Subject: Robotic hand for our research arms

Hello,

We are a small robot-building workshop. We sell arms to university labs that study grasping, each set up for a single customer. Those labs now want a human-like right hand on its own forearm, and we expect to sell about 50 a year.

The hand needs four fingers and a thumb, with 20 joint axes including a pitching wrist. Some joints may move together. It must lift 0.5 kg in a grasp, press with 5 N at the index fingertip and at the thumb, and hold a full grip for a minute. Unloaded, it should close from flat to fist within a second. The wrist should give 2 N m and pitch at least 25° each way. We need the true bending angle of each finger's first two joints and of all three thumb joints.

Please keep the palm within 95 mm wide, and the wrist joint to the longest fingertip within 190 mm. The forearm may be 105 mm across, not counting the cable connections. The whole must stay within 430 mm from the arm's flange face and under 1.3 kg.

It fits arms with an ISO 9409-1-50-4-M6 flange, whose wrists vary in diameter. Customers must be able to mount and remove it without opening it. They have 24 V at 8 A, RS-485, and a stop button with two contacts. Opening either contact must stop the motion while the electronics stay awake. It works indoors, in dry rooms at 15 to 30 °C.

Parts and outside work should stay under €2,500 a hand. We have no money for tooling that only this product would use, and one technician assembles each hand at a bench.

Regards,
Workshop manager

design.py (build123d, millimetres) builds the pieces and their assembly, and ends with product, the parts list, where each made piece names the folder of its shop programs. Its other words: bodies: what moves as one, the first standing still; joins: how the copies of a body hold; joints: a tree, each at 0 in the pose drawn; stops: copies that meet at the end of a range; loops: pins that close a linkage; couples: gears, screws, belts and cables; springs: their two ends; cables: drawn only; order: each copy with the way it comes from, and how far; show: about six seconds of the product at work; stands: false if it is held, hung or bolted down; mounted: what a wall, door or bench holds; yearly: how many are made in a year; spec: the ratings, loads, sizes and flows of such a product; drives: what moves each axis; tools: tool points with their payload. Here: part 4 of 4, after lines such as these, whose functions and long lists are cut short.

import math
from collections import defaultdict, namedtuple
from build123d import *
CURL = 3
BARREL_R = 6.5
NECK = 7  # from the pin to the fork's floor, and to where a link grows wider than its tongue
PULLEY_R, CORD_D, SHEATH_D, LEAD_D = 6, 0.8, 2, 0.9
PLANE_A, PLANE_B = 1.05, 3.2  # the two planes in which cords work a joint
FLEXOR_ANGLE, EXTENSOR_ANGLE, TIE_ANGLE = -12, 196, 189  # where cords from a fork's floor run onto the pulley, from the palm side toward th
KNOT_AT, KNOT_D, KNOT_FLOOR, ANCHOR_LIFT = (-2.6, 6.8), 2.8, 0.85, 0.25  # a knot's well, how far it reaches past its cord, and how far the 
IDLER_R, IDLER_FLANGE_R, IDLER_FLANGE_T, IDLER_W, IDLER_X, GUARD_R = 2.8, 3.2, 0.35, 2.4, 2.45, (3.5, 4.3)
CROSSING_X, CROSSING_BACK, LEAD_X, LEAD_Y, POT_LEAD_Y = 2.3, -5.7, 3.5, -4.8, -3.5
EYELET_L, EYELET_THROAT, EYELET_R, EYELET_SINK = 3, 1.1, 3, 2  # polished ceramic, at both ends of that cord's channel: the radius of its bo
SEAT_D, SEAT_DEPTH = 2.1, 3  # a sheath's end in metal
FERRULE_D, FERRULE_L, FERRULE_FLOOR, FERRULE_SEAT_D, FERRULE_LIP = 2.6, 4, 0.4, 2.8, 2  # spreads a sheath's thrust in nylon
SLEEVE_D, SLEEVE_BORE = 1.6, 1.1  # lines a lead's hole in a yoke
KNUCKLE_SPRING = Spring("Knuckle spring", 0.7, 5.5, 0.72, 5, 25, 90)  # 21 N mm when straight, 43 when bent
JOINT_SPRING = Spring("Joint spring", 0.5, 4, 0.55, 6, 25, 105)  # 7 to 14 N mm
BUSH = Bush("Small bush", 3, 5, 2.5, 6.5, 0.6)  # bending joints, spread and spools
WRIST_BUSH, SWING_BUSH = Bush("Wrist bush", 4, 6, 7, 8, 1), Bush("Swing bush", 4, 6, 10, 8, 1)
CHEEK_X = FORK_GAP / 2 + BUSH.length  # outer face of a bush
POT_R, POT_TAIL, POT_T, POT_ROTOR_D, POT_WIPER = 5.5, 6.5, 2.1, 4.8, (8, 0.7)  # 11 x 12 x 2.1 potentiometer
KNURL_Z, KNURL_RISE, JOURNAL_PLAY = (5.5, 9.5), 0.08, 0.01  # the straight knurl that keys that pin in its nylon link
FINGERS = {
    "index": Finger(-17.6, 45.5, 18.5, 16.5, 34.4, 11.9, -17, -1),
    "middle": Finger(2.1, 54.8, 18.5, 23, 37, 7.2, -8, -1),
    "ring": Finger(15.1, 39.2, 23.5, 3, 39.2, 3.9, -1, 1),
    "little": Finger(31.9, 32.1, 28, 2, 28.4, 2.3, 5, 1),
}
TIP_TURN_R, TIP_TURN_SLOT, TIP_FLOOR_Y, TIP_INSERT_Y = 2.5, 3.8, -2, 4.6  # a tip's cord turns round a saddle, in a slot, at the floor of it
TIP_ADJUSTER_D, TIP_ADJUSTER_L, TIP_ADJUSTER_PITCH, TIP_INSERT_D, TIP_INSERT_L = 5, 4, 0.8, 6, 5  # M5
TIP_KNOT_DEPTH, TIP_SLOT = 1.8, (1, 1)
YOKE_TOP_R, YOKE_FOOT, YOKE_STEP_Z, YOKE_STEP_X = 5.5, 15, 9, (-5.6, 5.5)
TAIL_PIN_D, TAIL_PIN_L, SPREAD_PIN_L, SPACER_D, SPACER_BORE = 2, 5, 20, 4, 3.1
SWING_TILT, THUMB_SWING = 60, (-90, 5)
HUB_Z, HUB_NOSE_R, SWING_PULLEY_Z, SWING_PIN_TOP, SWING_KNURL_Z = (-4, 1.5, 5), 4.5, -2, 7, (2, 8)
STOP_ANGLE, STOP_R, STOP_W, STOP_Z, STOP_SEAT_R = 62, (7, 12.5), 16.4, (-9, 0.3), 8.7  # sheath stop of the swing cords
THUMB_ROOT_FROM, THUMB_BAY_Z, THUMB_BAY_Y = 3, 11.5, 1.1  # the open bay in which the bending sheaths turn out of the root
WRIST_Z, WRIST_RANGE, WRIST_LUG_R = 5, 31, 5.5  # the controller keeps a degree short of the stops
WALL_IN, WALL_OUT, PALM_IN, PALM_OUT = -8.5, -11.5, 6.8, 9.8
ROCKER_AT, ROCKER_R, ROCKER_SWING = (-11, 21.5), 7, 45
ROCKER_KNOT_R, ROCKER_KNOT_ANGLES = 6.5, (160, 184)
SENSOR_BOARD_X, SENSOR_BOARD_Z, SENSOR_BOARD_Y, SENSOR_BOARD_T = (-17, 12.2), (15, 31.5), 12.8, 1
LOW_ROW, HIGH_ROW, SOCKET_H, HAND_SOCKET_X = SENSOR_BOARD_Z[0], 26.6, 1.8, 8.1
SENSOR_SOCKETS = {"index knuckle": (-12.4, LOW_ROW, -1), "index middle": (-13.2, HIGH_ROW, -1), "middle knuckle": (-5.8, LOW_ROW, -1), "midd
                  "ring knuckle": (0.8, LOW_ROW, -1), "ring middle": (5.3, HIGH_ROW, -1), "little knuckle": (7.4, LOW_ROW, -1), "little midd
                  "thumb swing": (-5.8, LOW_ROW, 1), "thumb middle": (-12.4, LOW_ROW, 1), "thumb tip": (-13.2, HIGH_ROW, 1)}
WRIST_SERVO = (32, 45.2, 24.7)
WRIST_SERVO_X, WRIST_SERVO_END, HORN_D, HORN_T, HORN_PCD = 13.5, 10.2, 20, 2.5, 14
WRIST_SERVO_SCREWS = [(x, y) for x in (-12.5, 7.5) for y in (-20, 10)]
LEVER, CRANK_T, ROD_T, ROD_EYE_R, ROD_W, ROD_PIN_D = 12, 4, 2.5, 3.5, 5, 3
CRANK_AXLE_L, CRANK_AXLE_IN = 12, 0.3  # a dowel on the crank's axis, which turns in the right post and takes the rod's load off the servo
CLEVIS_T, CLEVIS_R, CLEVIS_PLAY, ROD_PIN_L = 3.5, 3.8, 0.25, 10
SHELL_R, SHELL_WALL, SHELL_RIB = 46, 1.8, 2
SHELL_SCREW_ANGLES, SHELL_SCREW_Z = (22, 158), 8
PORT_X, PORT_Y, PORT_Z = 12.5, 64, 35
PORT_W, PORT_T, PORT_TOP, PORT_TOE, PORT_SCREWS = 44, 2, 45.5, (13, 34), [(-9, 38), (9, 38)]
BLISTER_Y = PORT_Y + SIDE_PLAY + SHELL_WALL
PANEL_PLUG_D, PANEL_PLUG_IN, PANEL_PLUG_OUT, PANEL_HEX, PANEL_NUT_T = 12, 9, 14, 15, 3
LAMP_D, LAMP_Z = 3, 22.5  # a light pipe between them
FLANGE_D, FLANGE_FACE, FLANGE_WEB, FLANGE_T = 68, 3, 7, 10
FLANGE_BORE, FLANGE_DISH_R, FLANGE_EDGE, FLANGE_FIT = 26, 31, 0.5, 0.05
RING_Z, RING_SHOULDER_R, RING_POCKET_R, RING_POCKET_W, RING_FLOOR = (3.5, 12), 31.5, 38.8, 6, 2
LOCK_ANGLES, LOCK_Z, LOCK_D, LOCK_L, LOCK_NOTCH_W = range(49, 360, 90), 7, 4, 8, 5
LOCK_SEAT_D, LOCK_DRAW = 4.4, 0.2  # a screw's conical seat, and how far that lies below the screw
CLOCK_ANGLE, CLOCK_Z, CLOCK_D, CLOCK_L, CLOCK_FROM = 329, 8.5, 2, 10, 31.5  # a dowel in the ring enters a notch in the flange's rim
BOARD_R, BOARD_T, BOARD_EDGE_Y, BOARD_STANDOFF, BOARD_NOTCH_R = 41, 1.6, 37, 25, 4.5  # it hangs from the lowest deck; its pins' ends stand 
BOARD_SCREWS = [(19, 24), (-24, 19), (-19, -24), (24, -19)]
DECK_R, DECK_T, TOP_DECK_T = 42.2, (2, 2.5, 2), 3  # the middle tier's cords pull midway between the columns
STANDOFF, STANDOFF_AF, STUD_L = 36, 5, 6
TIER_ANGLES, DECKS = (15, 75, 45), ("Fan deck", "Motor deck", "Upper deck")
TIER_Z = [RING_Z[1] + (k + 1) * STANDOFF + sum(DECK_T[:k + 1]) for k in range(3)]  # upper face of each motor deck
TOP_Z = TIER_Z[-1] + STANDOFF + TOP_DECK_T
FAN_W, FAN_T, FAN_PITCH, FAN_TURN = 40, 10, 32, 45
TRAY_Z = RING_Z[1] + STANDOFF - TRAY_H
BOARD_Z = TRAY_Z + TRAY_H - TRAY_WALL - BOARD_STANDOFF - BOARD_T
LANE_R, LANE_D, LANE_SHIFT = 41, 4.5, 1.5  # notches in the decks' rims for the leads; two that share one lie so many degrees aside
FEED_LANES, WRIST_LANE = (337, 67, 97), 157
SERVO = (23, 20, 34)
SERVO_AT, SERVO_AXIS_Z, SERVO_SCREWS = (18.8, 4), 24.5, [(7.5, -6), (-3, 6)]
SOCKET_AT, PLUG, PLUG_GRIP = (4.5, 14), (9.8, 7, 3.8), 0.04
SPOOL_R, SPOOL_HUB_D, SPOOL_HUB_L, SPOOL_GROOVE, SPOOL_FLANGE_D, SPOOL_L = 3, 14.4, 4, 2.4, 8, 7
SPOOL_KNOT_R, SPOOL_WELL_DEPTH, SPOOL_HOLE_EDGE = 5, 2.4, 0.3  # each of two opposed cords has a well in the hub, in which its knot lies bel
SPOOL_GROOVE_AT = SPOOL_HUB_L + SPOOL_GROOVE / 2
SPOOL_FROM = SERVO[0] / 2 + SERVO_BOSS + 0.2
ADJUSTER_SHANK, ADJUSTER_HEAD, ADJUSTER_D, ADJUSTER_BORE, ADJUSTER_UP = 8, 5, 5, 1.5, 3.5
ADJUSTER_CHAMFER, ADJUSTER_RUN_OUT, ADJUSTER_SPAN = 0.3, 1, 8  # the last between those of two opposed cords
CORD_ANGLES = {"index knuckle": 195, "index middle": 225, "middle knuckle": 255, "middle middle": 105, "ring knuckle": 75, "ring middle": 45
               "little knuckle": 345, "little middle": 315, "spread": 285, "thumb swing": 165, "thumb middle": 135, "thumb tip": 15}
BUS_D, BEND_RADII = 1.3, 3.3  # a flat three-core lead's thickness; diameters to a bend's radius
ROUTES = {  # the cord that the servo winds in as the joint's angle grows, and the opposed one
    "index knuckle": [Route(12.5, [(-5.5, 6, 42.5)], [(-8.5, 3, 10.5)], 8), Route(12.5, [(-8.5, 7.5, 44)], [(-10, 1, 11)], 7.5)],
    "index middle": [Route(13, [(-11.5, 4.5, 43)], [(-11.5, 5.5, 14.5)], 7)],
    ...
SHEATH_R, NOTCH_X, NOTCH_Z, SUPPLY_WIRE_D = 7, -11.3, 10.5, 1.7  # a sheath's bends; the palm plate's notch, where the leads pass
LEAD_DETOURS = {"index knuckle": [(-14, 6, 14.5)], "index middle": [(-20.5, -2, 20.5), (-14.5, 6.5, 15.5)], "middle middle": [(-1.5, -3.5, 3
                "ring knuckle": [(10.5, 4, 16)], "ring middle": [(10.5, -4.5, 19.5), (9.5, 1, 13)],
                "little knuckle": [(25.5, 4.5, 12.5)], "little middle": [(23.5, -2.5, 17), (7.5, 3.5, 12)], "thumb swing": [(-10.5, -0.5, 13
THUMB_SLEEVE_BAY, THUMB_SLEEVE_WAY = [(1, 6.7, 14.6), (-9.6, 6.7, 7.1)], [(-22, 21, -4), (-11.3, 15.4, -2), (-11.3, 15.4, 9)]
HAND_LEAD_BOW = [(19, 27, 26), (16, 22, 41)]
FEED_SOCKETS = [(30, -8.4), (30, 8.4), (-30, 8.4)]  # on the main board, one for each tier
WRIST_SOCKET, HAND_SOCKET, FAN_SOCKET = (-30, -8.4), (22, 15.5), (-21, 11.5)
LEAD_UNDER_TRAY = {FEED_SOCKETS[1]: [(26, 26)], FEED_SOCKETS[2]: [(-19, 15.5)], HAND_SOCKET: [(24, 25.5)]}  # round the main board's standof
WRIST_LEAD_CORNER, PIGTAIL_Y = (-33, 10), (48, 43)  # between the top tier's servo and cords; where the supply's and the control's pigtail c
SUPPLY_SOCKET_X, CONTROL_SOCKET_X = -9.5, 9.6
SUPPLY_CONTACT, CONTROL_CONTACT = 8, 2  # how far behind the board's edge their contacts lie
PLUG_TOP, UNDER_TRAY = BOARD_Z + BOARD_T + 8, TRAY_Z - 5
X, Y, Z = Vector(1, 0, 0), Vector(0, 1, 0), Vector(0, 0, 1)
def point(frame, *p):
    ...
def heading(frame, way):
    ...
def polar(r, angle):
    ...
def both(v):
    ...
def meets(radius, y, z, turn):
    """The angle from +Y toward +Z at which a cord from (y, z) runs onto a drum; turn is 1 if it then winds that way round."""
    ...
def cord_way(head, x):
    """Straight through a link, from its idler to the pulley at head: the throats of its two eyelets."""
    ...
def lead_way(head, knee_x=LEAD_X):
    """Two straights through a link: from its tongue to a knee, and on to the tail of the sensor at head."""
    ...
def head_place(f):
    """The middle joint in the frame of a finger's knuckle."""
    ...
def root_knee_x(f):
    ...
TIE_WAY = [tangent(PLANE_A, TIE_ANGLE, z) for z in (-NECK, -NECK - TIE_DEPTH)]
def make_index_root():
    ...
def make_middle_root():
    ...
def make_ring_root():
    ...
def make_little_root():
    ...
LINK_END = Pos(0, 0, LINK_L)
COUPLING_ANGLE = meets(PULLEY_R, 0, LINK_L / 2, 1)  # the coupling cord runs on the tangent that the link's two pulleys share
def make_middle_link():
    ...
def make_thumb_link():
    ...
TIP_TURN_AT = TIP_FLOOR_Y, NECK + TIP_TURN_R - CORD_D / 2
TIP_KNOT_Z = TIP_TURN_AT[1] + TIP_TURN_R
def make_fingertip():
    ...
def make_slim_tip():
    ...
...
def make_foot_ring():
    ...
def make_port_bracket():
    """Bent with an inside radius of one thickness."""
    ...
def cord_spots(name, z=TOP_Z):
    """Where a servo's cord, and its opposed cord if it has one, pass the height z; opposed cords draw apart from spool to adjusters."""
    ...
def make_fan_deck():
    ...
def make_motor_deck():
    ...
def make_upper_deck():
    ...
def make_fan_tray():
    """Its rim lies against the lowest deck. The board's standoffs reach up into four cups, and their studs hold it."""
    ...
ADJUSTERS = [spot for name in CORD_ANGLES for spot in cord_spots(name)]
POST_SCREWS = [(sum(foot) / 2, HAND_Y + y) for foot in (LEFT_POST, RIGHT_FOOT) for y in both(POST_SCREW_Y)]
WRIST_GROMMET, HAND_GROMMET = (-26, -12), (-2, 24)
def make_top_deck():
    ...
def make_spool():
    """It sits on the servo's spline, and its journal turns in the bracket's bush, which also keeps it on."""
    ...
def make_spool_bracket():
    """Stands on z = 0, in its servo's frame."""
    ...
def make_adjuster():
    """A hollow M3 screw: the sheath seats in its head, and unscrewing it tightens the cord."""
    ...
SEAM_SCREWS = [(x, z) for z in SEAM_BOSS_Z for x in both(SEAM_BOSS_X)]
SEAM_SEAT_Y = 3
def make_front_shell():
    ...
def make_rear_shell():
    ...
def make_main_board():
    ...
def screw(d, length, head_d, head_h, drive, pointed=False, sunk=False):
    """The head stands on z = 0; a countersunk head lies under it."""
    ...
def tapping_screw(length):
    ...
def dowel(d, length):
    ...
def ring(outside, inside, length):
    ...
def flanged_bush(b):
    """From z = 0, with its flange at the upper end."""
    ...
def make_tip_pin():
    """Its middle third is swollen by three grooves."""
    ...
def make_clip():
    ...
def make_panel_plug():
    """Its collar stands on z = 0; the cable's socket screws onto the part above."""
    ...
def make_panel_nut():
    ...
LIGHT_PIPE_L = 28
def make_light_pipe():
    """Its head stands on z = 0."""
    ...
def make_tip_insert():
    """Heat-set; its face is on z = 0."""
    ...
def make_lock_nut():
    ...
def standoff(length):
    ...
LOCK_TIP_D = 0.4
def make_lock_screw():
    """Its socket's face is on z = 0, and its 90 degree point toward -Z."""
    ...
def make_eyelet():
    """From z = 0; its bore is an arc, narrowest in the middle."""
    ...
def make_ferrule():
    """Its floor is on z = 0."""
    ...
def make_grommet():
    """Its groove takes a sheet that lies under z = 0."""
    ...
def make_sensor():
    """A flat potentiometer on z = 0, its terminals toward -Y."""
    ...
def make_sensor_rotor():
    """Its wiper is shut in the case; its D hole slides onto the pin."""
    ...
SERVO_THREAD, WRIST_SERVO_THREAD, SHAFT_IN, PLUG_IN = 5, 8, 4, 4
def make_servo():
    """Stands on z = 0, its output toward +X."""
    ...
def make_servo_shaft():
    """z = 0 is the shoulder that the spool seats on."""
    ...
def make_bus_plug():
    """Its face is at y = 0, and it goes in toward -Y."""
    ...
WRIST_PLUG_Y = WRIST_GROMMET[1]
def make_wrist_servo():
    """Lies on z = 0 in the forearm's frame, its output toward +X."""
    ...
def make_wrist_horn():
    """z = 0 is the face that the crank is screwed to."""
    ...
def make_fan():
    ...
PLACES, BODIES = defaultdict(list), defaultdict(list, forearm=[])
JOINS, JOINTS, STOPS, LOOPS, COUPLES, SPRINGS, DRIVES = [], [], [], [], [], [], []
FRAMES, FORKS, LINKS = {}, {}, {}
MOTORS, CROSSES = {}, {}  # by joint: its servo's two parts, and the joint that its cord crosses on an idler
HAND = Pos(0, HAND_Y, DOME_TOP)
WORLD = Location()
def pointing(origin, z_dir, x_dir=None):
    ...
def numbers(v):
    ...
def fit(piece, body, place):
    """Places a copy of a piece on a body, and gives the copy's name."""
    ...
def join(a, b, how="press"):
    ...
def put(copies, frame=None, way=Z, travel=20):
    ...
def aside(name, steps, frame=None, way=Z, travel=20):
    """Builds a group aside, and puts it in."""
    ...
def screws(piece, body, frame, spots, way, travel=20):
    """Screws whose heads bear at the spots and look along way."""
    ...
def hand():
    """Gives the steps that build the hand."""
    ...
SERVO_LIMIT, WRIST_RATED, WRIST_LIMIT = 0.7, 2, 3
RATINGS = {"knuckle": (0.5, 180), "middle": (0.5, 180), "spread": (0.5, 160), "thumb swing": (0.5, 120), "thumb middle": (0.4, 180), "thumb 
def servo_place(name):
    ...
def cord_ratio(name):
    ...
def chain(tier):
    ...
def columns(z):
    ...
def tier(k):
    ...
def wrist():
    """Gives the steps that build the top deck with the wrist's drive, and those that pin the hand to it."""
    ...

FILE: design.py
def foot():
    """Gives the steps that fit the foot ring with its dowel, the panel plugs on their bracket, and the lowest standoffs."""
    base, clock = fit("Foot ring", "forearm", WORLD), Rot(0, 0, CLOCK_ANGLE)
    pin = fit("Clocking pin", "forearm", clock * pointing((CLOCK_FROM, 0, CLOCK_Z), X))
    join(pin, base)
    plugs = [fit(piece, "forearm", pointing((x, PORT_Y, PORT_Z), Y, Z)) for piece, x in zip(("Control plug", "Supply plug"), both(PORT_X))]
    nuts = [fit("Panel nut", "forearm", pointing((x, PORT_Y - PORT_T, PORT_Z), -Y, Z)) for x in both(PORT_X)]
    ports = [put(fit("Port bracket", "forearm", WORLD)), put(plugs, WORLD, Y, 12), put(nuts, WORLD, -Y, 10)]
    return [put(base), put(pin, clock, X, 15), *aside("ports", ports, WORLD, Z, 20), screws("Deck screw", "forearm", WORLD, [(x, y, RING_Z[1] + PORT_T) for x, y in PORT_SCREWS], Z),
            columns(RING_Z[1])]


def rear_shell():
    shell, pipe = fit("Rear shell", "forearm", WORLD), fit("Light pipe", "forearm", pointing((0, BLISTER_Y, LAMP_Z), Y))
    join(pipe, shell, "glue")
    return [put(shell), put(pipe, WORLD, Y, LIGHT_PIPE_L + 2)]


def mounting():
    """Gives the last steps, which are done on the arm: the closed forearm goes over the flange, and is locked from outside."""
    seated = (FLANGE_D - FLANGE_FIT) / 2 - (LOCK_SEAT_D - LOCK_TIP_D) / 2 + LOCK_DRAW + LOCK_L
    return [put(fit("Base flange", "forearm", WORLD), WORLD, -Z, 15), *(screws("Lock screw", "forearm", Rot(0, 0, angle), [(seated, 0, LOCK_Z)], X) for angle in LOCK_ANGLES)]


def forearm(hand_steps):
    steps = [*foot(), *(step for k in range(len(TIER_Z)) for step in tier(k))]
    top, pins = wrist()
    steps += [*aside("top deck", top, WORLD, Z, 30), screws("Deck screw", "forearm", WORLD, [(x, y, TOP_Z) for x, y in COLUMNS], Z), *aside("hand", hand_steps, WORLD, Z, 30), *pins,
              put(fit("Front shell", "forearm", WORLD), WORLD, -Y, 60), *aside("rear shell", rear_shell(), WORLD, Y, 60),
              screws("Long plate screw", "forearm", WORLD, [(x, SEAM_SEAT_Y, z) for x, z in SEAM_SCREWS], Y, 30)]
    return steps + [screws("Shell screw", "forearm", Rot(0, 0, angle), [(SHELL_R - 0.3, 0, SHELL_SCREW_Z)], X) for angle in SHELL_SCREWS] + mounting()


ORDER = forearm(hand())


# ================================================================ cords, sheaths and leads
# Each cord is knotted in its link's well and in its spool's, and most of a turn or more stays on the spool. An opposed pair is one cord, knotted fast at its middle. Knots aren't drawn
# Each sensor's lead is cut 10 longer than drawn, and slides in its sleeve as the joint bends; the slack lies in the palm
# Each sensor's lead has a plug of its own, which is pressed on after threading; the plugs at the two boards aren't drawn
CABLES, TURNS = [], defaultdict(float)  # TURNS: by joint, the degrees that its cord turns in its sheath and eyelets
TOP = Pos(0, 0, TOP_Z)
CORD, SHEATH = (CORD_D, "black braided polyethylene cord"), (SHEATH_D, "black Bowden sheath, PTFE-lined")
LEAD, BUS, SLEEVE = (LEAD_D, "black rubber"), (BUS_D, "black rubber"), (SHEATH_D, "black braided sleeve")


def way(body, frame, *corners, radius=None):
    """Corners of a cable's way, on one body."""
    return [(body, point(frame, corner), radius) for corner in corners]


def lay(kind, corners):
    """Lays a cable in straights and arcs."""
    d, finish = kind
    ways = [(b[1] - a[1]).normalized() for a, b in zip(corners, corners[1:])]
    through = [(*corners[0][:2], ways[0])]
    for (body, corner, radius), before, after in zip(corners[1:], ways, ways[1:]):
        reach = (radius or BEND_RADII * d) * math.tan(math.radians(before.get_angle(after) / 2))
        for spot, along in ((corner - before * reach, before), (corner + after * reach, after)) if reach > 0.2 else [(corner, (before + after).normalized())]:
            if (spot - through[-1][1]).length > 0.2:
                through.append((body, spot, along))
    through.append((*corners[-1][:2], ways[-1]))
    CABLES.append({"d": d, "finish": finish, "through": [[body, numbers(spot), numbers(along)] for body, spot, along in through]})


def turning(corners):
    ways = [b[1] - a[1] for a, b in zip(corners, corners[1:])]
    return sum(before.get_angle(after) for before, after in zip(ways, ways[1:]))


def wound(body, frame, x, radius, start, end, lead=0):
    """Corners of a cord that lies on a drum about the frame's X, and moves along it by lead."""
    count = math.ceil(abs(end - start) / 120)
    step, shares = (end - start) / count, [(k + 0.5) / count for k in range(count)]
    return way(body, frame, *[(x + share * lead, *polar(radius / math.cos(math.radians(step / 2)), start + share * (end - start))) for share in shares], radius=radius)


def onto_pulley(body, on, x, posed, start=FLEXOR_ANGLE, side=-1):
    """A cord from where it meets a tongue's pulley to its knot; in a tip, that lies beyond the saddle, in the adjuster."""
    if body.endswith("tip"):
        end = meets(PULLEY_R + TIP_TURN_R, *TIP_TURN_AT, side)
        rest = [*wound(body, FRAMES[body] * Pos(0, *TIP_TURN_AT), x, TIP_TURN_R, end + 180, 90), *way(body, FRAMES[body], (x, TIP_INSERT_Y - TIP_KNOT_DEPTH, TIP_KNOT_Z))]
    else:
        end, rest = meets(PULLEY_R, *KNOT_AT, side), way(body, FRAMES[body], (x, *KNOT_AT))
    return [*way(on, FORKS[body], (x, *polar(PULLEY_R, start))), *wound(body, FORKS[body], x, PULLEY_R, start, end - posed), *rest]


def off_spool(name, side):
    """A cord from its knot in the spool's hub, through its hole and round the drum."""
    axle, y = servo_place(name) * Pos(SPOOL_FROM, 0, SERVO_AXIS_Z), -side * SPOOL_KNOT_R
    x, start = SPOOL_GROOVE_AT - CORD_D * (side < 0), meets(SPOOL_R, y, 0, side)
    return [*way(f"{name} spool", axle, (SPOOL_WELL_DEPTH, y, 0), (x, y, 0), radius=CORD_D), *wound("forearm", axle, x, SPOOL_R, start, 90 + 630 * side, CORD_D)]


def tendon(name, side, seat, beyond, hand=("wrist", HAND)):
    """A cord from its spool up through its adjuster and along its sheath, and the sheath itself. seat: the body, frame, floor and way of the sheath's far end."""
    route, spot, (body, frame, floor, along) = ROUTES[name][side > 0], cord_spots(name)[side > 0], seat
    sheath = [*way("forearm", TOP, (*spot, ADJUSTER_UP + ADJUSTER_HEAD - SEAT_DEPTH), (*spot, route.rise), *route.dome, radius=SHEATH_R),
              *way(*hand, *route.hand, radius=SHEATH_R), *way(body, frame, floor - along * route.drop, floor, radius=SHEATH_R)]
    TURNS[name] = max(TURNS[name], turning(sheath))
    lay(SHEATH, sheath)
    lay(CORD, [*off_spool(name, side), *way("forearm", TOP, (*spot, ADJUSTER_UP - ADJUSTER_SHANK)), *sheath, *beyond])


def crossing_tendon(name, on, posed, head, x, seat, hand=("wrist", HAND)):
    """A tendon whose cord goes on from its sheath: once round the idler of the joint before its own, and through that link's eyelets."""
    body, start = CROSSES[name], IDLER_X + (IDLER_W + CORD_D) / 2
    first, second, last = wound(body, FORKS[body], start, IDLER_R, 0, 360 - posed, PLANE_B - start)
    onward = [*way(body, FRAMES[body], *cord_way(head, x), radius=EYELET_R + CORD_D / 2), *onto_pulley(name, body, x, CURL)]
    tendon(name, -1, seat, [(on, *first[1:]), (f"{body} idler", *second[1:]), last, *onward], hand)
    TURNS[name] += turning([last, *onward[:3]])


def to_socket(name):
    """A lead from under the palm plate's edge to its own socket on the sensor board; those of the upper row pass over the lower sockets."""
    x, z, side = SENSOR_SOCKETS[name]
    face = SENSOR_BOARD_Y + SENSOR_BOARD_T * (side > 0)
    mouth, over = face + side * SOCKET_H / 2, face + side * (SOCKET_H + 0.6)
    below = max(x, NOTCH_X)
    return way("wrist", HAND, *([(below, mouth, NOTCH_Z)] if z == LOW_ROW else [(below, over, NOTCH_Z), (x, over, z - 5), (x, mouth, z - 2)]), (x, mouth, z))


def through_notch(name):
    """The same from inside the palm, through the notch in the palm plate."""
    return [*way("wrist", HAND, (max(SENSOR_SOCKETS[name][0], NOTCH_X), PALM_IN - 2, NOTCH_Z)), *to_socket(name)]


def lead_across(body, on, head, knee_x=LEAD_X):
    """A lead from the sensor at a link's head, down the link, and behind the idler's guard to the fork's floor."""
    return [*way(body, FRAMES[body], *lead_way(head, knee_x)[::-1], (LEAD_X, LEAD_Y, 0)), *way(on, FORKS[body], (LEAD_X, LEAD_Y, -NECK + 1))]


def finger_cables(digit, f):
    yoke, knuckle, middle, tip = (f"{digit} {joint}" for joint in ("spread", "knuckle", "middle", "tip"))
    for side, cord, angle in ((-1, "flexor", FLEXOR_ANGLE), (1, "extensor", EXTENSOR_ANGLE)):
        tendon(knuckle, side, (yoke, FRAMES[yoke], *yoke_seat(cord)), onto_pulley(knuckle, yoke, PLANE_A, f.flex, angle, side))
    crossing_tendon(middle, yoke, f.flex, head_place(f), PLANE_B, (yoke, FRAMES[yoke], *yoke_seat("middle")))
    # The coupling cord is tied in the root, passes behind the middle joint's pulley, and pulls the tip's from the front
    head = FORKS[middle]
    lay(CORD, [*way(knuckle, head, TIE_WAY[1], (PLANE_A, *polar(PULLEY_R, TIE_ANGLE))), *wound(middle, head, PLANE_A, PULLEY_R, TIE_ANGLE, COUPLING_ANGLE - CURL),
               *onto_pulley(tip, middle, PLANE_A, CURL, COUPLING_ANGLE - 180)])
    cheek, step = f.sensor * (CHEEK_X + LEAD_D / 2), YOKE_STEP_X[f.sensor > 0] + f.sensor * LEAD_D
    lay(LEAD, [*way(yoke, FRAMES[yoke], (cheek, POT_LEAD_Y, -POT_TAIL), (cheek, POT_LEAD_Y, -YOKE_STEP_Z - 0.5), (step, POT_LEAD_Y, -YOKE_STEP_Z - 3), (step, 0, -YOKE_FOOT - 2)),
               *way("wrist", HAND, *LEAD_DETOURS.get(knuckle, [])), *through_notch(knuckle)])
    lay(LEAD, [*lead_across(knuckle, yoke, head_place(f), root_knee_x(f)), *way(yoke, FRAMES[yoke], (LEAD_X, LEAD_Y, -YOKE_FOOT - 2)),
               *way("wrist", HAND, *LEAD_DETOURS.get(middle, [])), *through_notch(middle)])


def opposed_tendon(name, drum, radius, side, frame, floor, along, knot):
    """One of two cords that run from their ferrules' floors in the palm onto a drum about the frame's X; side is the way that it winds."""
    spot = point(drum.inverse() * frame, floor)
    start = meets(radius, spot.Y, spot.Z, side)
    end = start + side * (side * (knot - start) % 360)
    tendon(name, side, ("wrist", frame, floor - along * FERRULE_FLOOR, along), [*wound("wrist", drum, 0, radius, start, end), *way(name, drum, (0, *polar(radius, end)))])


def spread_cables():
    drum = HAND * pointing(SPREAD_PIVOTS["rocker"] + Y * ROCKER_CORD_Y, Z, -Y)
    for side, knot in zip(both(1), ROCKER_KNOT_ANGLES):
        opposed_tendon("spread", drum, ROCKER_R, -side, HAND, *spread_seat(side), knot)

def thumb_cables():
    swing, middle, tip = "thumb swing", "thumb middle", "thumb tip"
    root, stop = FRAMES[swing], HAND * STOP_PLACE
    drum = stop * pointing((0, 0, SWING_PULLEY_Z), Y, Z)
    for side in both(1):
        opposed_tendon(swing, drum, PULLEY_R, side, stop, Vector(STOP_SEAT_R, side * PULLEY_R, SWING_PULLEY_Z), -X, SWING_KNOT_ANGLE - STOP_ANGLE)
    seats = {name: (swing, root, floor - along * FERRULE_FLOOR, along) for name, (floor, along) in THUMB_SEATS.items()}
    tendon(middle, -1, seats[middle], onto_pulley(middle, swing, PLANE_A, CURL), (swing, root))
    crossing_tendon(tip, swing, CURL, LINK_END, PLANE_A, seats[tip], (swing, root))
    # The two bending sensors' leads leave the bay in one braided sleeve, which is tied to the sheaths and ends under the palm's cover
    sleeve = [*way(swing, root, *THUMB_SLEEVE_BAY, radius=SHEATH_R), *way("wrist", HAND, *THUMB_SLEEVE_WAY, radius=SHEATH_R)]
    lay(SLEEVE, sleeve)
    in_sleeve = [*way(swing, root, THUMB_LEAD_WAY[1], THUMB_LEAD_WAY[1] + Y * (BARREL_R - THUMB_BAY_Y)), *sleeve[1:]]
    lay(LEAD, [*way(swing, root, THUMB_SENSOR_TAIL, THUMB_LEAD_KNEE, radius=LEAD_D), *in_sleeve, *to_socket(middle)[1:]])
    lay(LEAD, [*lead_across(middle, swing, LINK_END), *way(swing, root, THUMB_LEAD_WAY[0]), *in_sleeve, *to_socket(tip)[1:]])
    lay(LEAD, [*way("wrist", HAND, *SWING_LEAD_WAY, *LEAD_DETOURS[swing]), *through_notch(swing)])


def up_lane(socket, angle, z):
    """A lead from its socket on the main board, out under the fan's tray, and up through the notches in the decks' rims."""
    under = [socket, *LEAD_UNDER_TRAY.get(socket, []), polar(LANE_R, angle)]
    return way("forearm", WORLD, (*socket, PLUG_TOP), *[(*spot, UNDER_TRAY) for spot in under], (*under[-1], z))


def bus_leads():
    x, y, z = SOCKET_AT[0], PLUG_IN - PLUG[1] - SERVO[1] / 2, SOCKET_AT[1]
    for k, socket in enumerate(FEED_SOCKETS):
        names, height = chain(k), TIER_Z[k] + z
        first = servo_place(names[0])
        lay(BUS, [*up_lane(socket, FEED_LANES[k] - LANE_SHIFT * (k == 1), height), *way("forearm", first, (x, y - 7, z), (x, y, z))])
        for a, b in zip(names, names[1:]):
            lay(BUS, [*way("forearm", servo_place(a), (x, -y, z), (x, SERVO_AT[0] + x - SERVO_AT[1], z)), *way("forearm", servo_place(b), (x, y, z))])
    plug_x = WRIST_SERVO_X - WRIST_SERVO[0] + PLUG_IN - PLUG[1]
    lay(BUS, [*up_lane(WRIST_SOCKET, WRIST_LANE, TOP_Z - 14), *way("forearm", TOP, (*WRIST_LEAD_CORNER, -14), (*WRIST_GROMMET, -14), (*WRIST_GROMMET, z), (plug_x, WRIST_PLUG_Y, z))])
    mouth = SENSOR_BOARD_Y + SENSOR_BOARD_T + 1.5
    lay(LEAD, [*up_lane(HAND_SOCKET, FEED_LANES[1] + LANE_SHIFT, TOP_Z - 14), *way("forearm", TOP, (*HAND_GROMMET, -14), (*HAND_GROMMET, 22), *HAND_LEAD_BOW),
               *way("wrist", HAND, (HAND_SOCKET_X, mouth, 4), (HAND_SOCKET_X, mouth, LOW_ROW))])
    fan = Rot(0, 0, FAN_TURN) * Pos(0, 0, TRAY_Z - FAN_T / 2)
    for pin, colour in ((-1, "red"), (1, "black")):
        x, y = FAN_SOCKET[0] + pin, FAN_SOCKET[1]
        lay((LEAD_D, f"{colour} rubber"), [*way("forearm", WORLD, (x, y, PLUG_TOP), (x, y, fan.position.Z)), *way("forearm", fan, (pin - FAN_W / 3, FAN_W / 2, 0))])


def pigtails():
    """From each panel plug to its socket on the main board. They are plugged in from the open sides before the shells go on; they cross."""
    start, board = PORT_Y - PANEL_PLUG_IN, BOARD_Z + BOARD_T + 2.5
    wires = [((SUPPLY_WIRE_D, f"{colour} rubber"), PORT_X + 2.5 * pin, SUPPLY_SOCKET_X + 2.5 * pin, PIGTAIL_Y[0], SUPPLY_CONTACT) for pin, colour in ((-1, "red"), (1, "black"))]
    for kind, x, socket_x, y, contact in (*wires, (LEAD, -PORT_X, CONTROL_SOCKET_X, PIGTAIL_Y[1], CONTROL_CONTACT)):
        lay(kind, way("forearm", WORLD, (x, start, PORT_Z), (x, y, PORT_Z), (socket_x, y, board), (socket_x, BOARD_EDGE_Y - contact, board)))


# What reaches a joint falls with every degree that its cord turns in sheath and eyelets: as laid, and by what wrist, spread or swing add. Pins and idler take a tenth more.
# Each servo's current limit is set for its own path, so that no cord pulls harder than CORD_LIMIT at its joint. The rated torques are for a grip of a minute, and give 5 N at a fingertip.
FRICTION, PIN_SHARE, CORD_LIMIT = 0.1, 0.9, 122


def cord_drive(name):
    moved = WRIST_RANGE + (-THUMB_SWING[0] if name in THUMB_SEATS else abs(SPREADS.get(name.split()[0], 0)))
    gain = cord_ratio(name) * PIN_SHARE * math.exp(-FRICTION * math.radians(TURNS[name] + moved))
    peak, (rated, speed) = min(SERVO_LIMIT * gain, CORD_LIMIT * SPOOL_R * cord_ratio(name) / 1000), RATINGS.get(name) or RATINGS[name.split()[1]]
    return {"joint": name, "by": MOTORS[name], "rated": rated, "peak": round(peak, 2), "speed": speed, "brake": False} | ({"with": CROSSES[name]} if name in CROSSES else {})


for digit, f in FINGERS.items():
    finger_cables(digit, f)
spread_cables()
thumb_cables()
bus_leads()
pigtails()
DRIVES += map(cord_drive, CORD_ANGLES)

if __name__ == "__main__":
    def copies(name, piece):
        return [place * piece for place in PLACES[name]]

    assembly = Compound(children=[
        *copies("Base flange", make_base_flange()),  # Base flange
        *copies("Foot ring", make_foot_ring()),  # Foot ring
        *copies("Port bracket", make_port_bracket()),  # Port bracket
        *copies("Front shell", make_front_shell()),  # Front shell
        *copies("Rear shell", make_rear_shell()),  # Rear shell
        *copies("Main board", make_main_board()),  # Main board
        *copies("Fan tray", make_fan_tray()),  # Fan tray
        *copies("Fan deck", make_fan_deck()),  # Fan deck
        *copies("Motor deck", make_motor_deck()),  # Motor deck
        *copies("Upper deck", make_upper_deck()),  # Upper deck
        *copies("Top deck", make_top_deck()),  # Top deck
        *copies("Spool", make_spool()),  # Spool
        *copies("Spool bracket", make_spool_bracket()),  # Spool bracket
        *copies("Adjuster", make_adjuster()),  # Adjuster
        *copies("Left post", make_left_post()),  # Left post
        *copies("Right post", make_right_post()),  # Right post
        *copies("Cord guide", make_cord_guide()),  # Cord guide
        *copies("Wrist crank", make_wrist_crank()),  # Wrist crank
        *copies("Wrist rod", make_wrist_rod()),  # Wrist rod
        *copies("Crank pin", make_crank_pin()),  # Crank pin
        *copies("Wrist pin", make_wrist_pin()),  # Wrist pin
        *copies("Long wrist pin", make_long_wrist_pin()),  # Long wrist pin
        *copies("Palm body", make_palm_body()),  # Palm body
        *copies("Central rib", make_central_rib()),  # Central rib
        *copies("Palm plate", make_palm_plate()),  # Palm plate
        *copies("Palm cover", make_palm_cover()),  # Palm cover
        *copies("Palm pad", make_palm_pad()),  # Palm pad
        *copies("Sensor board", make_sensor_board()),  # Sensor board
        *copies("Spread rocker", make_spread_rocker()),  # Spread rocker
        *copies("Index spread link", make_index_spread_link()),  # Index spread link
        *copies("Middle spread link", make_middle_spread_link()),  # Middle spread link
        *copies("Ring spread link", make_ring_spread_link()),  # Ring spread link
        *copies("Little spread link", make_little_spread_link()),  # Little spread link
        *copies("Yoke", make_yoke()),  # Yoke
        *copies("Yoke spacer", make_yoke_spacer()),  # Yoke spacer
        *copies("Idler", make_idler()),  # Idler
        *copies("Index root", make_index_root()),  # Index root
        *copies("Middle root", make_middle_root()),  # Middle root
        *copies("Ring root", make_ring_root()),  # Ring root
        *copies("Little root", make_little_root()),  # Little root
        *copies("Thumb root", make_thumb_root()),  # Thumb root
        *copies("Middle link", make_middle_link()),  # Middle link
        *copies("Thumb link", make_thumb_link()),  # Thumb link
        *copies("Fingertip", make_fingertip()),  # Fingertip
        *copies("Slim tip", make_slim_tip()),  # Slim tip
        *copies("Pentagon", make_pentagon()),  # Pentagon
        *copies("Long plate", make_long_plate()),  # Long plate
        *copies("Tip pad", make_tip_pad()),  # Tip pad
        *copies("Tip adjuster", make_tip_adjuster()),  # Tip adjuster
        *copies("Joint pin", make_joint_pin()),  # Joint pin
        *copies("Swing pin", make_swing_pin()),  # Swing pin
        *copies("Knuckle spring", make_knuckle_spring()),  # Knuckle spring
        *copies("Joint spring", make_joint_spring()),  # Joint spring
        *copies("Servo", make_servo()),  # Servo
        *copies("Servo shaft", make_servo_shaft()),  # Servo shaft
        *copies("Wrist servo", make_wrist_servo()),  # Wrist servo
        *copies("Wrist servo horn", make_wrist_horn()),  # Wrist servo horn
        *copies("Bus plug", make_bus_plug()),  # Bus plug
        *copies("Fan", make_fan()),  # Fan
        *copies("Angle sensor", make_sensor()),  # Angle sensor
        *copies("Angle sensor rotor", make_sensor_rotor()),  # Angle sensor rotor
        *copies("Small bush", flanged_bush(BUSH)),  # Small bush
        *copies("Wrist bush", flanged_bush(WRIST_BUSH)),  # Wrist bush
        *copies("Swing bush", flanged_bush(SWING_BUSH)),  # Swing bush
        *copies("Swing clip", make_clip()),  # Swing clip
        *copies("Wrist clip", make_clip()),  # Wrist clip
        *copies("Tip pin", make_tip_pin()),  # Tip pin
        *copies("Spread pin", dowel(BUSH.bore, SPREAD_PIN_L)),  # Spread pin
        *copies("Tail pin", dowel(TAIL_PIN_D, TAIL_PIN_L)),  # Tail pin
        *copies("Rod pin", dowel(ROD_PIN_D, ROD_PIN_L)),  # Rod pin
        *copies("Crank axle", dowel(WRIST_BUSH.bore - JOURNAL_PLAY, CRANK_AXLE_L)),  # Crank axle
        *copies("Clocking pin", dowel(CLOCK_D, CLOCK_L)),  # Clocking pin
        *copies("Supply plug", make_panel_plug()),  # Supply plug
        *copies("Control plug", make_panel_plug()),  # Control plug
        *copies("Panel nut", make_panel_nut()),  # Panel nut
        *copies("Light pipe", make_light_pipe()),  # Light pipe
        *copies("Ferrule", make_ferrule()),  # Ferrule
        *copies("Eyelet", make_eyelet()),  # Eyelet
        *copies("Lead sleeve", ring(SLEEVE_D - 0.05, SLEEVE_BORE, YOKE_FOOT - NECK)),  # Lead sleeve
        *copies("Grommet", make_grommet()),  # Grommet
        *copies("Standoff", standoff(STANDOFF)),  # Standoff
        *copies("Board standoff", standoff(BOARD_STANDOFF)),  # Board standoff
        *copies("Tip insert", make_tip_insert()),  # Tip insert
        *copies("Lock nut", make_lock_nut()),  # Lock nut
        *copies("Plate screw", tapping_screw(6.5)),  # Plate screw
        *copies("Long plate screw", tapping_screw(9.5)),  # Long plate screw
        *copies("Servo screw", screw(2, 6, 4, 1.6, "cross")),  # Servo screw
        *copies("Fan screw", screw(2.9, 16, 5.5, 2.4, "cross", pointed=True)),  # Fan screw
        *copies("Horn screw", screw(2, 6, CSK_M2_D, 1.25, 1.3, sunk=True)),  # Horn screw
        *copies("Deck screw", screw(3, 8, 5.7, 1.65, 2)),  # Deck screw
        *copies("Frame screw", screw(3, 10, 5.7, 1.65, 2)),  # Frame screw
        *copies("Lock screw", make_lock_screw()),  # Lock screw
        *copies("Shell screw", screw(2.5, 6, 4.7, 1.5, 1.5)),  # Shell screw
    ])


def made(name, material, finish, **more):
    return {name: {"folder": name.lower().replace(" ", "_"), "material": material, "finish": finish, **more}}


def thread(d, pitch, start, end, male=False):
    return {"male": male, "d": d, "pitch": pitch, "from": list(start), "to": list(end)}


def unit(bought, fixed, moving):
    """A bought unit that moves: each part is (name, finish, material, grams, threads)."""
    return {name: {"bought": bought, "finish": finish, "material": material, "grams": grams, "threads": threads} for name, finish, material, grams, threads in (fixed, moving)}


def bought_bush(b):
    return {"bought": f"flanged plain bush {b.bore} x {b.outside} x {b.length}, oiled sintered bronze", "finish": "bronze", "material": "sintered bronze"}


def bought_panel_plug(kind):
    return {"bought": f"panel plug M12, {kind}, with pigtail", "finish": "nickel", "material": "zinc", "grams": 11,
            "threads": [thread(PANEL_PLUG_D, 1, (0, 0, 0), (0, 0, -PANEL_PLUG_IN), male=True)]}


def bought_standoff(length):
    return {"bought": f"hex standoff M3 x {length} male-female, aluminium", "finish": "aluminium", "material": "aluminium 6061-T6",
            "threads": [thread(3, 0.5, (0, 0, 0), (0, 0, -STUD_L), male=True), thread(3, 0.5, (0, 0, length), (0, 0, length - STUD_L - 1))]}


GLOSS, ANODISED = "#14161b gloss paint", "#17181c anodised"
PAINTED = ("Front shell", "Rear shell", "Palm body", "Central rib", "Palm plate", "Palm cover", "Index root", "Middle root", "Ring root", "Little root", "Thumb root",
           "Middle link", "Thumb link", "Fingertip", "Slim tip", "Pentagon", "Long plate")
PIECES = {name: entry for name in PAINTED for entry in made(name, "PA12", GLOSS).values()}
for name in ("Base flange", "Foot ring", "Left post", "Right post", "Yoke", "Spread rocker", "Spool"):
    PIECES |= made(name, "aluminium 6061-T6", ANODISED)
for name in (*DECKS, "Top deck", "Wrist crank"):
    PIECES |= made(name, "aluminium 6061-T6", "aluminium")
for name in ("Joint pin", "Swing pin", "Wrist pin", "Long wrist pin"):
    PIECES |= made(name, "stainless steel 420", "stainless steel")
for name in ("Adjuster", "Tip adjuster", "Yoke spacer"):
    PIECES |= made(name, "brass C360", "brass")
for name in ("Wrist rod", "Idler", *(f"{digit.capitalize()} spread link" for digit in FINGERS)):
    PIECES |= made(name, "phosphor bronze", "bronze")
for name, material, finish in (("Crank pin", "stainless steel 303", "stainless steel"), ("Cord guide", "PA12", "black plastic"), ("Spool bracket", "PA12", "black plastic"),
                               ("Fan tray", "PA12", "black plastic"), ("Port bracket", "aluminium 5052-H32", "aluminium"),
                               ("Tip pad", "rubber NBR", "black rubber"), ("Palm pad", "rubber NBR", "black rubber"), ("Main board", "FR4", "green"), ("Sensor board", "FR4", "green")):
    PIECES |= made(name, material, finish)
for size in (KNUCKLE_SPRING, JOINT_SPRING):
    PIECES |= made(size.name, "spring steel", "blackened steel", flexible=True)
PIECES["Tip adjuster"]["threads"] = [thread(TIP_ADJUSTER_D, TIP_ADJUSTER_PITCH, (0, 0, TIP_ADJUSTER_L), (0, 0, 0), male=True)]
PIECES["Adjuster"]["threads"] = [thread(3, 0.5, (0, 0, -ADJUSTER_RUN_OUT), (0, 0, -ADJUSTER_SHANK), male=True)]
PIECES["Fan deck"]["threads"] = [thread(3, 0.5, (x, y, DECK_T[0]), (x, y, 0)) for x, y in BOARD_SCREWS]
PIECES["Top deck"]["threads"] = [thread(3, 0.5, (x, y, TOP_DECK_T), (x, y, 0)) for x, y in ADJUSTERS]
PIECES |= unit("serial-bus servo 20 x 34 x 23, 12 V 0.9 A, metal gearbox 288:1, 1 N m at stall, 12-bit encoder, 25-tooth spline",
               ("Servo", "black plastic", "PA6-GF30", 21.7, [thread(2, 0.4, (x, y, 0), (x, y, SERVO_THREAD)) for x, y in SERVO_SCREWS]),
               ("Servo shaft", "steel", "steel C45", 1.3, []))
PIECES |= unit("serial-bus servo 24.7 x 45.2 x 32, 12 V 2.7 A, steel gearbox 345:1, 4 N m at stall, 12-bit encoder",
               ("Wrist servo", "black plastic", "PA6-GF30", 58, [thread(3, 0.5, (x, y, 0), (x, y, WRIST_SERVO_THREAD)) for x, y in WRIST_SERVO_SCREWS]),
               ("Wrist servo horn", "aluminium", "aluminium 6061-T6", 4, [thread(2, 0.4, (x, y, 0), (x, y, 0.1 - HORN_T)) for x, y in HORN_HOLES]))
PIECES |= unit("rotary position sensor 11 x 12 x 2.1, potentiometer 10 k, 2 mm D bore", ("Angle sensor", "black plastic", "PBT-GF30", 0.3, []), ("Angle sensor rotor", "black plastic", "PBT-GF30", 0.05, []))
PIECES |= {b.name: bought_bush(b) for b in (BUSH, WRIST_BUSH, SWING_BUSH)}
PIECES |= {name: {"bought": bought} for name, bought in {
    "Clocking pin": "ISO2338 2x10", "Swing clip": "DIN6799 3.2", "Wrist clip": "DIN6799 3.2",
    "Tip insert": "INSERT M5x5", "Lock nut": "ISO4035 M3", "Plate screw": "TAPPING 2.2x6.5", "Long plate screw": "TAPPING 2.2x9.5",
    "Servo screw": "ISO7045 M2x6", "Fan screw": "TAPPING 2.9x16", "Horn screw": "ISO10642 M2x6", "Deck screw": "ISO7380 M3x8", "Frame screw": "ISO7380 M3x10", "Shell screw": "ISO7380 M2.5x6"}.items()}
PIECES |= {
    "Standoff": bought_standoff(STANDOFF), "Board standoff": bought_standoff(BOARD_STANDOFF),
    "Lock screw": {"bought": "cone-point set screw ISO 4027 M4 x 8, with a locking patch", "finish": "blackened steel", "material": "alloy steel 42CrMo4",
                   "threads": [thread(LOCK_D, 0.7, (0, 0, 0), (0, 0, (LOCK_D - LOCK_TIP_D) / 2 - LOCK_L), male=True)]},
    "Supply plug": bought_panel_plug("T-coded, 63 V 12 A"), "Control plug": bought_panel_plug("A-coded, eight pins"),
    "Panel nut": {"bought": "panel nut M12 x 1", "finish": "nickel", "material": "brass C360", "threads": [thread(PANEL_PLUG_D, 1, (0, 0, 0), (0, 0, PANEL_NUT_T))]},
    "Light pipe": {"bought": "headed light pipe 3 x 28", "finish": "clear", "material": "PC"},
    "Crank axle": {"bought": "parallel dowel pin ISO 2338 4 x 12, tolerance h8", "finish": "steel", "material": "steel C45"},
    "Tip pin": {"bought": "grooved pin ISO 8742 3 x 14", "finish": "steel", "material": "steel C45"},
    "Spread pin": {"bought": "hardened dowel pin ISO 8734 3 x 20", "finish": "steel", "material": "bearing steel 100Cr6"},
    "Tail pin": {"bought": "hardened dowel pin ISO 8734 2 x 5", "finish": "steel", "material": "bearing steel 100Cr6"},
    "Rod pin": {"bought": "hardened pin 3 x 10, straight knurl 3 long at one end", "finish": "steel", "material": "steel C45"},
    "Ferrule": {"bought": "brass end cap 2.6 x 4 for a 2 mm sheath", "finish": "brass", "material": "brass C260"},
    "Eyelet": {"bought": "polished alumina thread eyelet 2.6 x 3, bore 1.1", "finish": "white ceramic", "material": "ceramic", "grams": 0.05},
    "Lead sleeve": {"bought": "nylon tube 1.55 x 1.1, 8 long", "finish": "black plastic", "material": "PA6"},
    "Grommet": {"bought": "rubber grommet, bore 3.5, for a 6 hole in 3 sheet", "finish": "black rubber", "material": "rubber NBR"},
    "Bus plug": {"bought": "keyed three-pin plug, 2.5 pitch, 4 A", "finish": "white plastic", "material": "PA6", "grams": 0.2},
    "Fan": {"bought": "fan 40 x 40 x 10, 12 V 1 W, 3.7 L/s, 50 Pa", "finish": "black plastic", "material": "PBT-GF30", "grams": 15},
}


def grip(knuckle, middle, fingers=FINGERS):
    """Joint values that bend these fingers so far from straight."""
    return {name: value for digit in fingers for name, value in ((f"{digit} knuckle", knuckle - FINGERS[digit].flex), (f"{digit} middle", middle - CURL))}


AS_POSED = {name: 0 for name in (*CORD_ANGLES, "wrist")}
PAYLOAD, FINGERTIP_FORCE = 0.5, 5

product = {
    "name": "Tendon-driven dexterous right hand with forearm",
    "yearly": 50,
    "pieces": PIECES,
    "bodies": dict(BODIES),
    # The joints', the wrist's and the rod's pins are knurled or grooved where they sit in nylon. Machine screws and the tips' adjusters go in with threadlocker; the sheaths' adjusters have lock nuts.
    "joins": JOINS,
    "joints": JOINTS,
    "stops": STOPS,
    "loops": LOOPS,
    "couples": COUPLES,
    "springs": SPRINGS,
    "drives": DRIVES,
    # Supply: 24 V 8 A at the port bracket's T-coded M12 plug, by its pigtail to the main board's XT30, and through a 10 A fuse.
    #   MOTORS, 24 V: behind a transistor that conducts only while the stop button's first contact is closed and the controller's watchdog allows it.
    #   Four rails of 12 V 4 A from MOTORS, which run only while its second contact is closed: one for each tier's four servos (0.9 A each at stall, 0.63 A at their limit)
    #   and one for the wrist's (2.7 A); the fan (0.08 A) shares tier 3's.
    #   3.3 V 2 A, ahead of the stop transistor: both controllers, the RS-485 driver and the eleven potentiometers (10 mA in the hand).
    # Each servo holds its own driver and encoder, and is reached by its tier's three-core daisy chain (ground, 12 V, data) from a socket with doubled pins.
    # Each potentiometer's three-core lead runs to a socket of its own on the sensor board, and the four-core hand lead joins that to the main board.
    # The host's RS-485 and the stop button's two contacts end at the eight-pin M12 plug beside the supply's. There are no brakes.
    "cables": CABLES,
    "tools": [{"on": "Palm pad-1", "at": numbers(point(HAND, 0, 50, 40)), "payload_kg": PAYLOAD}],
    # Cords, sheaths and leads are threaded as the pieces go together: the hand's before the palm plate, the forearm's before the shells. No lead is fast to a shell.
    "order": ORDER,
    "show": [
        {"move": {"spread": ROCKER_SWING, "thumb swing": THUMB_SWING[1], "wrist": -25, **grip(2, 2)}, "seconds": 0.8},
        {"move": {"thumb swing": -20, "thumb middle": 55, "thumb tip": 55}, "seconds": 0.6},
        {"move": {"spread": 15, "thumb swing": -45, "thumb middle": 5, "thumb tip": 30, **grip(32, 25)}, "seconds": 0.9},
        {"move": {"wrist": 25}, "seconds": 0.7},
        {"move": {"wrist": 0, "spread": 0, "thumb swing": -75, "thumb middle": 0, "thumb tip": 0, **grip(15, 5)}, "seconds": 0.7},
        {"move": {"thumb middle": 3, "thumb tip": -2, **grip(90, 1, ["index"])}, "seconds": 0.8},
        {"move": {"thumb swing": THUMB_SWING[1], "thumb middle": 0, "thumb tip": 0, **grip(15, 5)}, "seconds": 0.7},
        {"move": grip(69, 72), "seconds": 0.7},
        {"move": AS_POSED, "seconds": 0.7},
    ],
    "stands": False,
    "mounted": ["Base flange-1"],  # bolted bare to an arm's flange with four M6 cap screws and a dowel; the closed hand is then locked on it from outside
    "spec": {"grams": 1000, "volts": 24, "mates": [["Base flange-1", "PCD 50"]],
             "loads": [{"joint": "wrist", "newton_metres": WRIST_RATED}]
             + [{"on": pad, "newtons": FINGERTIP_FORCE, "way": numbers(heading(place, -Z))} for pad, place in zip(("Tip pad-1", "Tip pad-5"), PLACES["Tip pad"][::4])]},
}
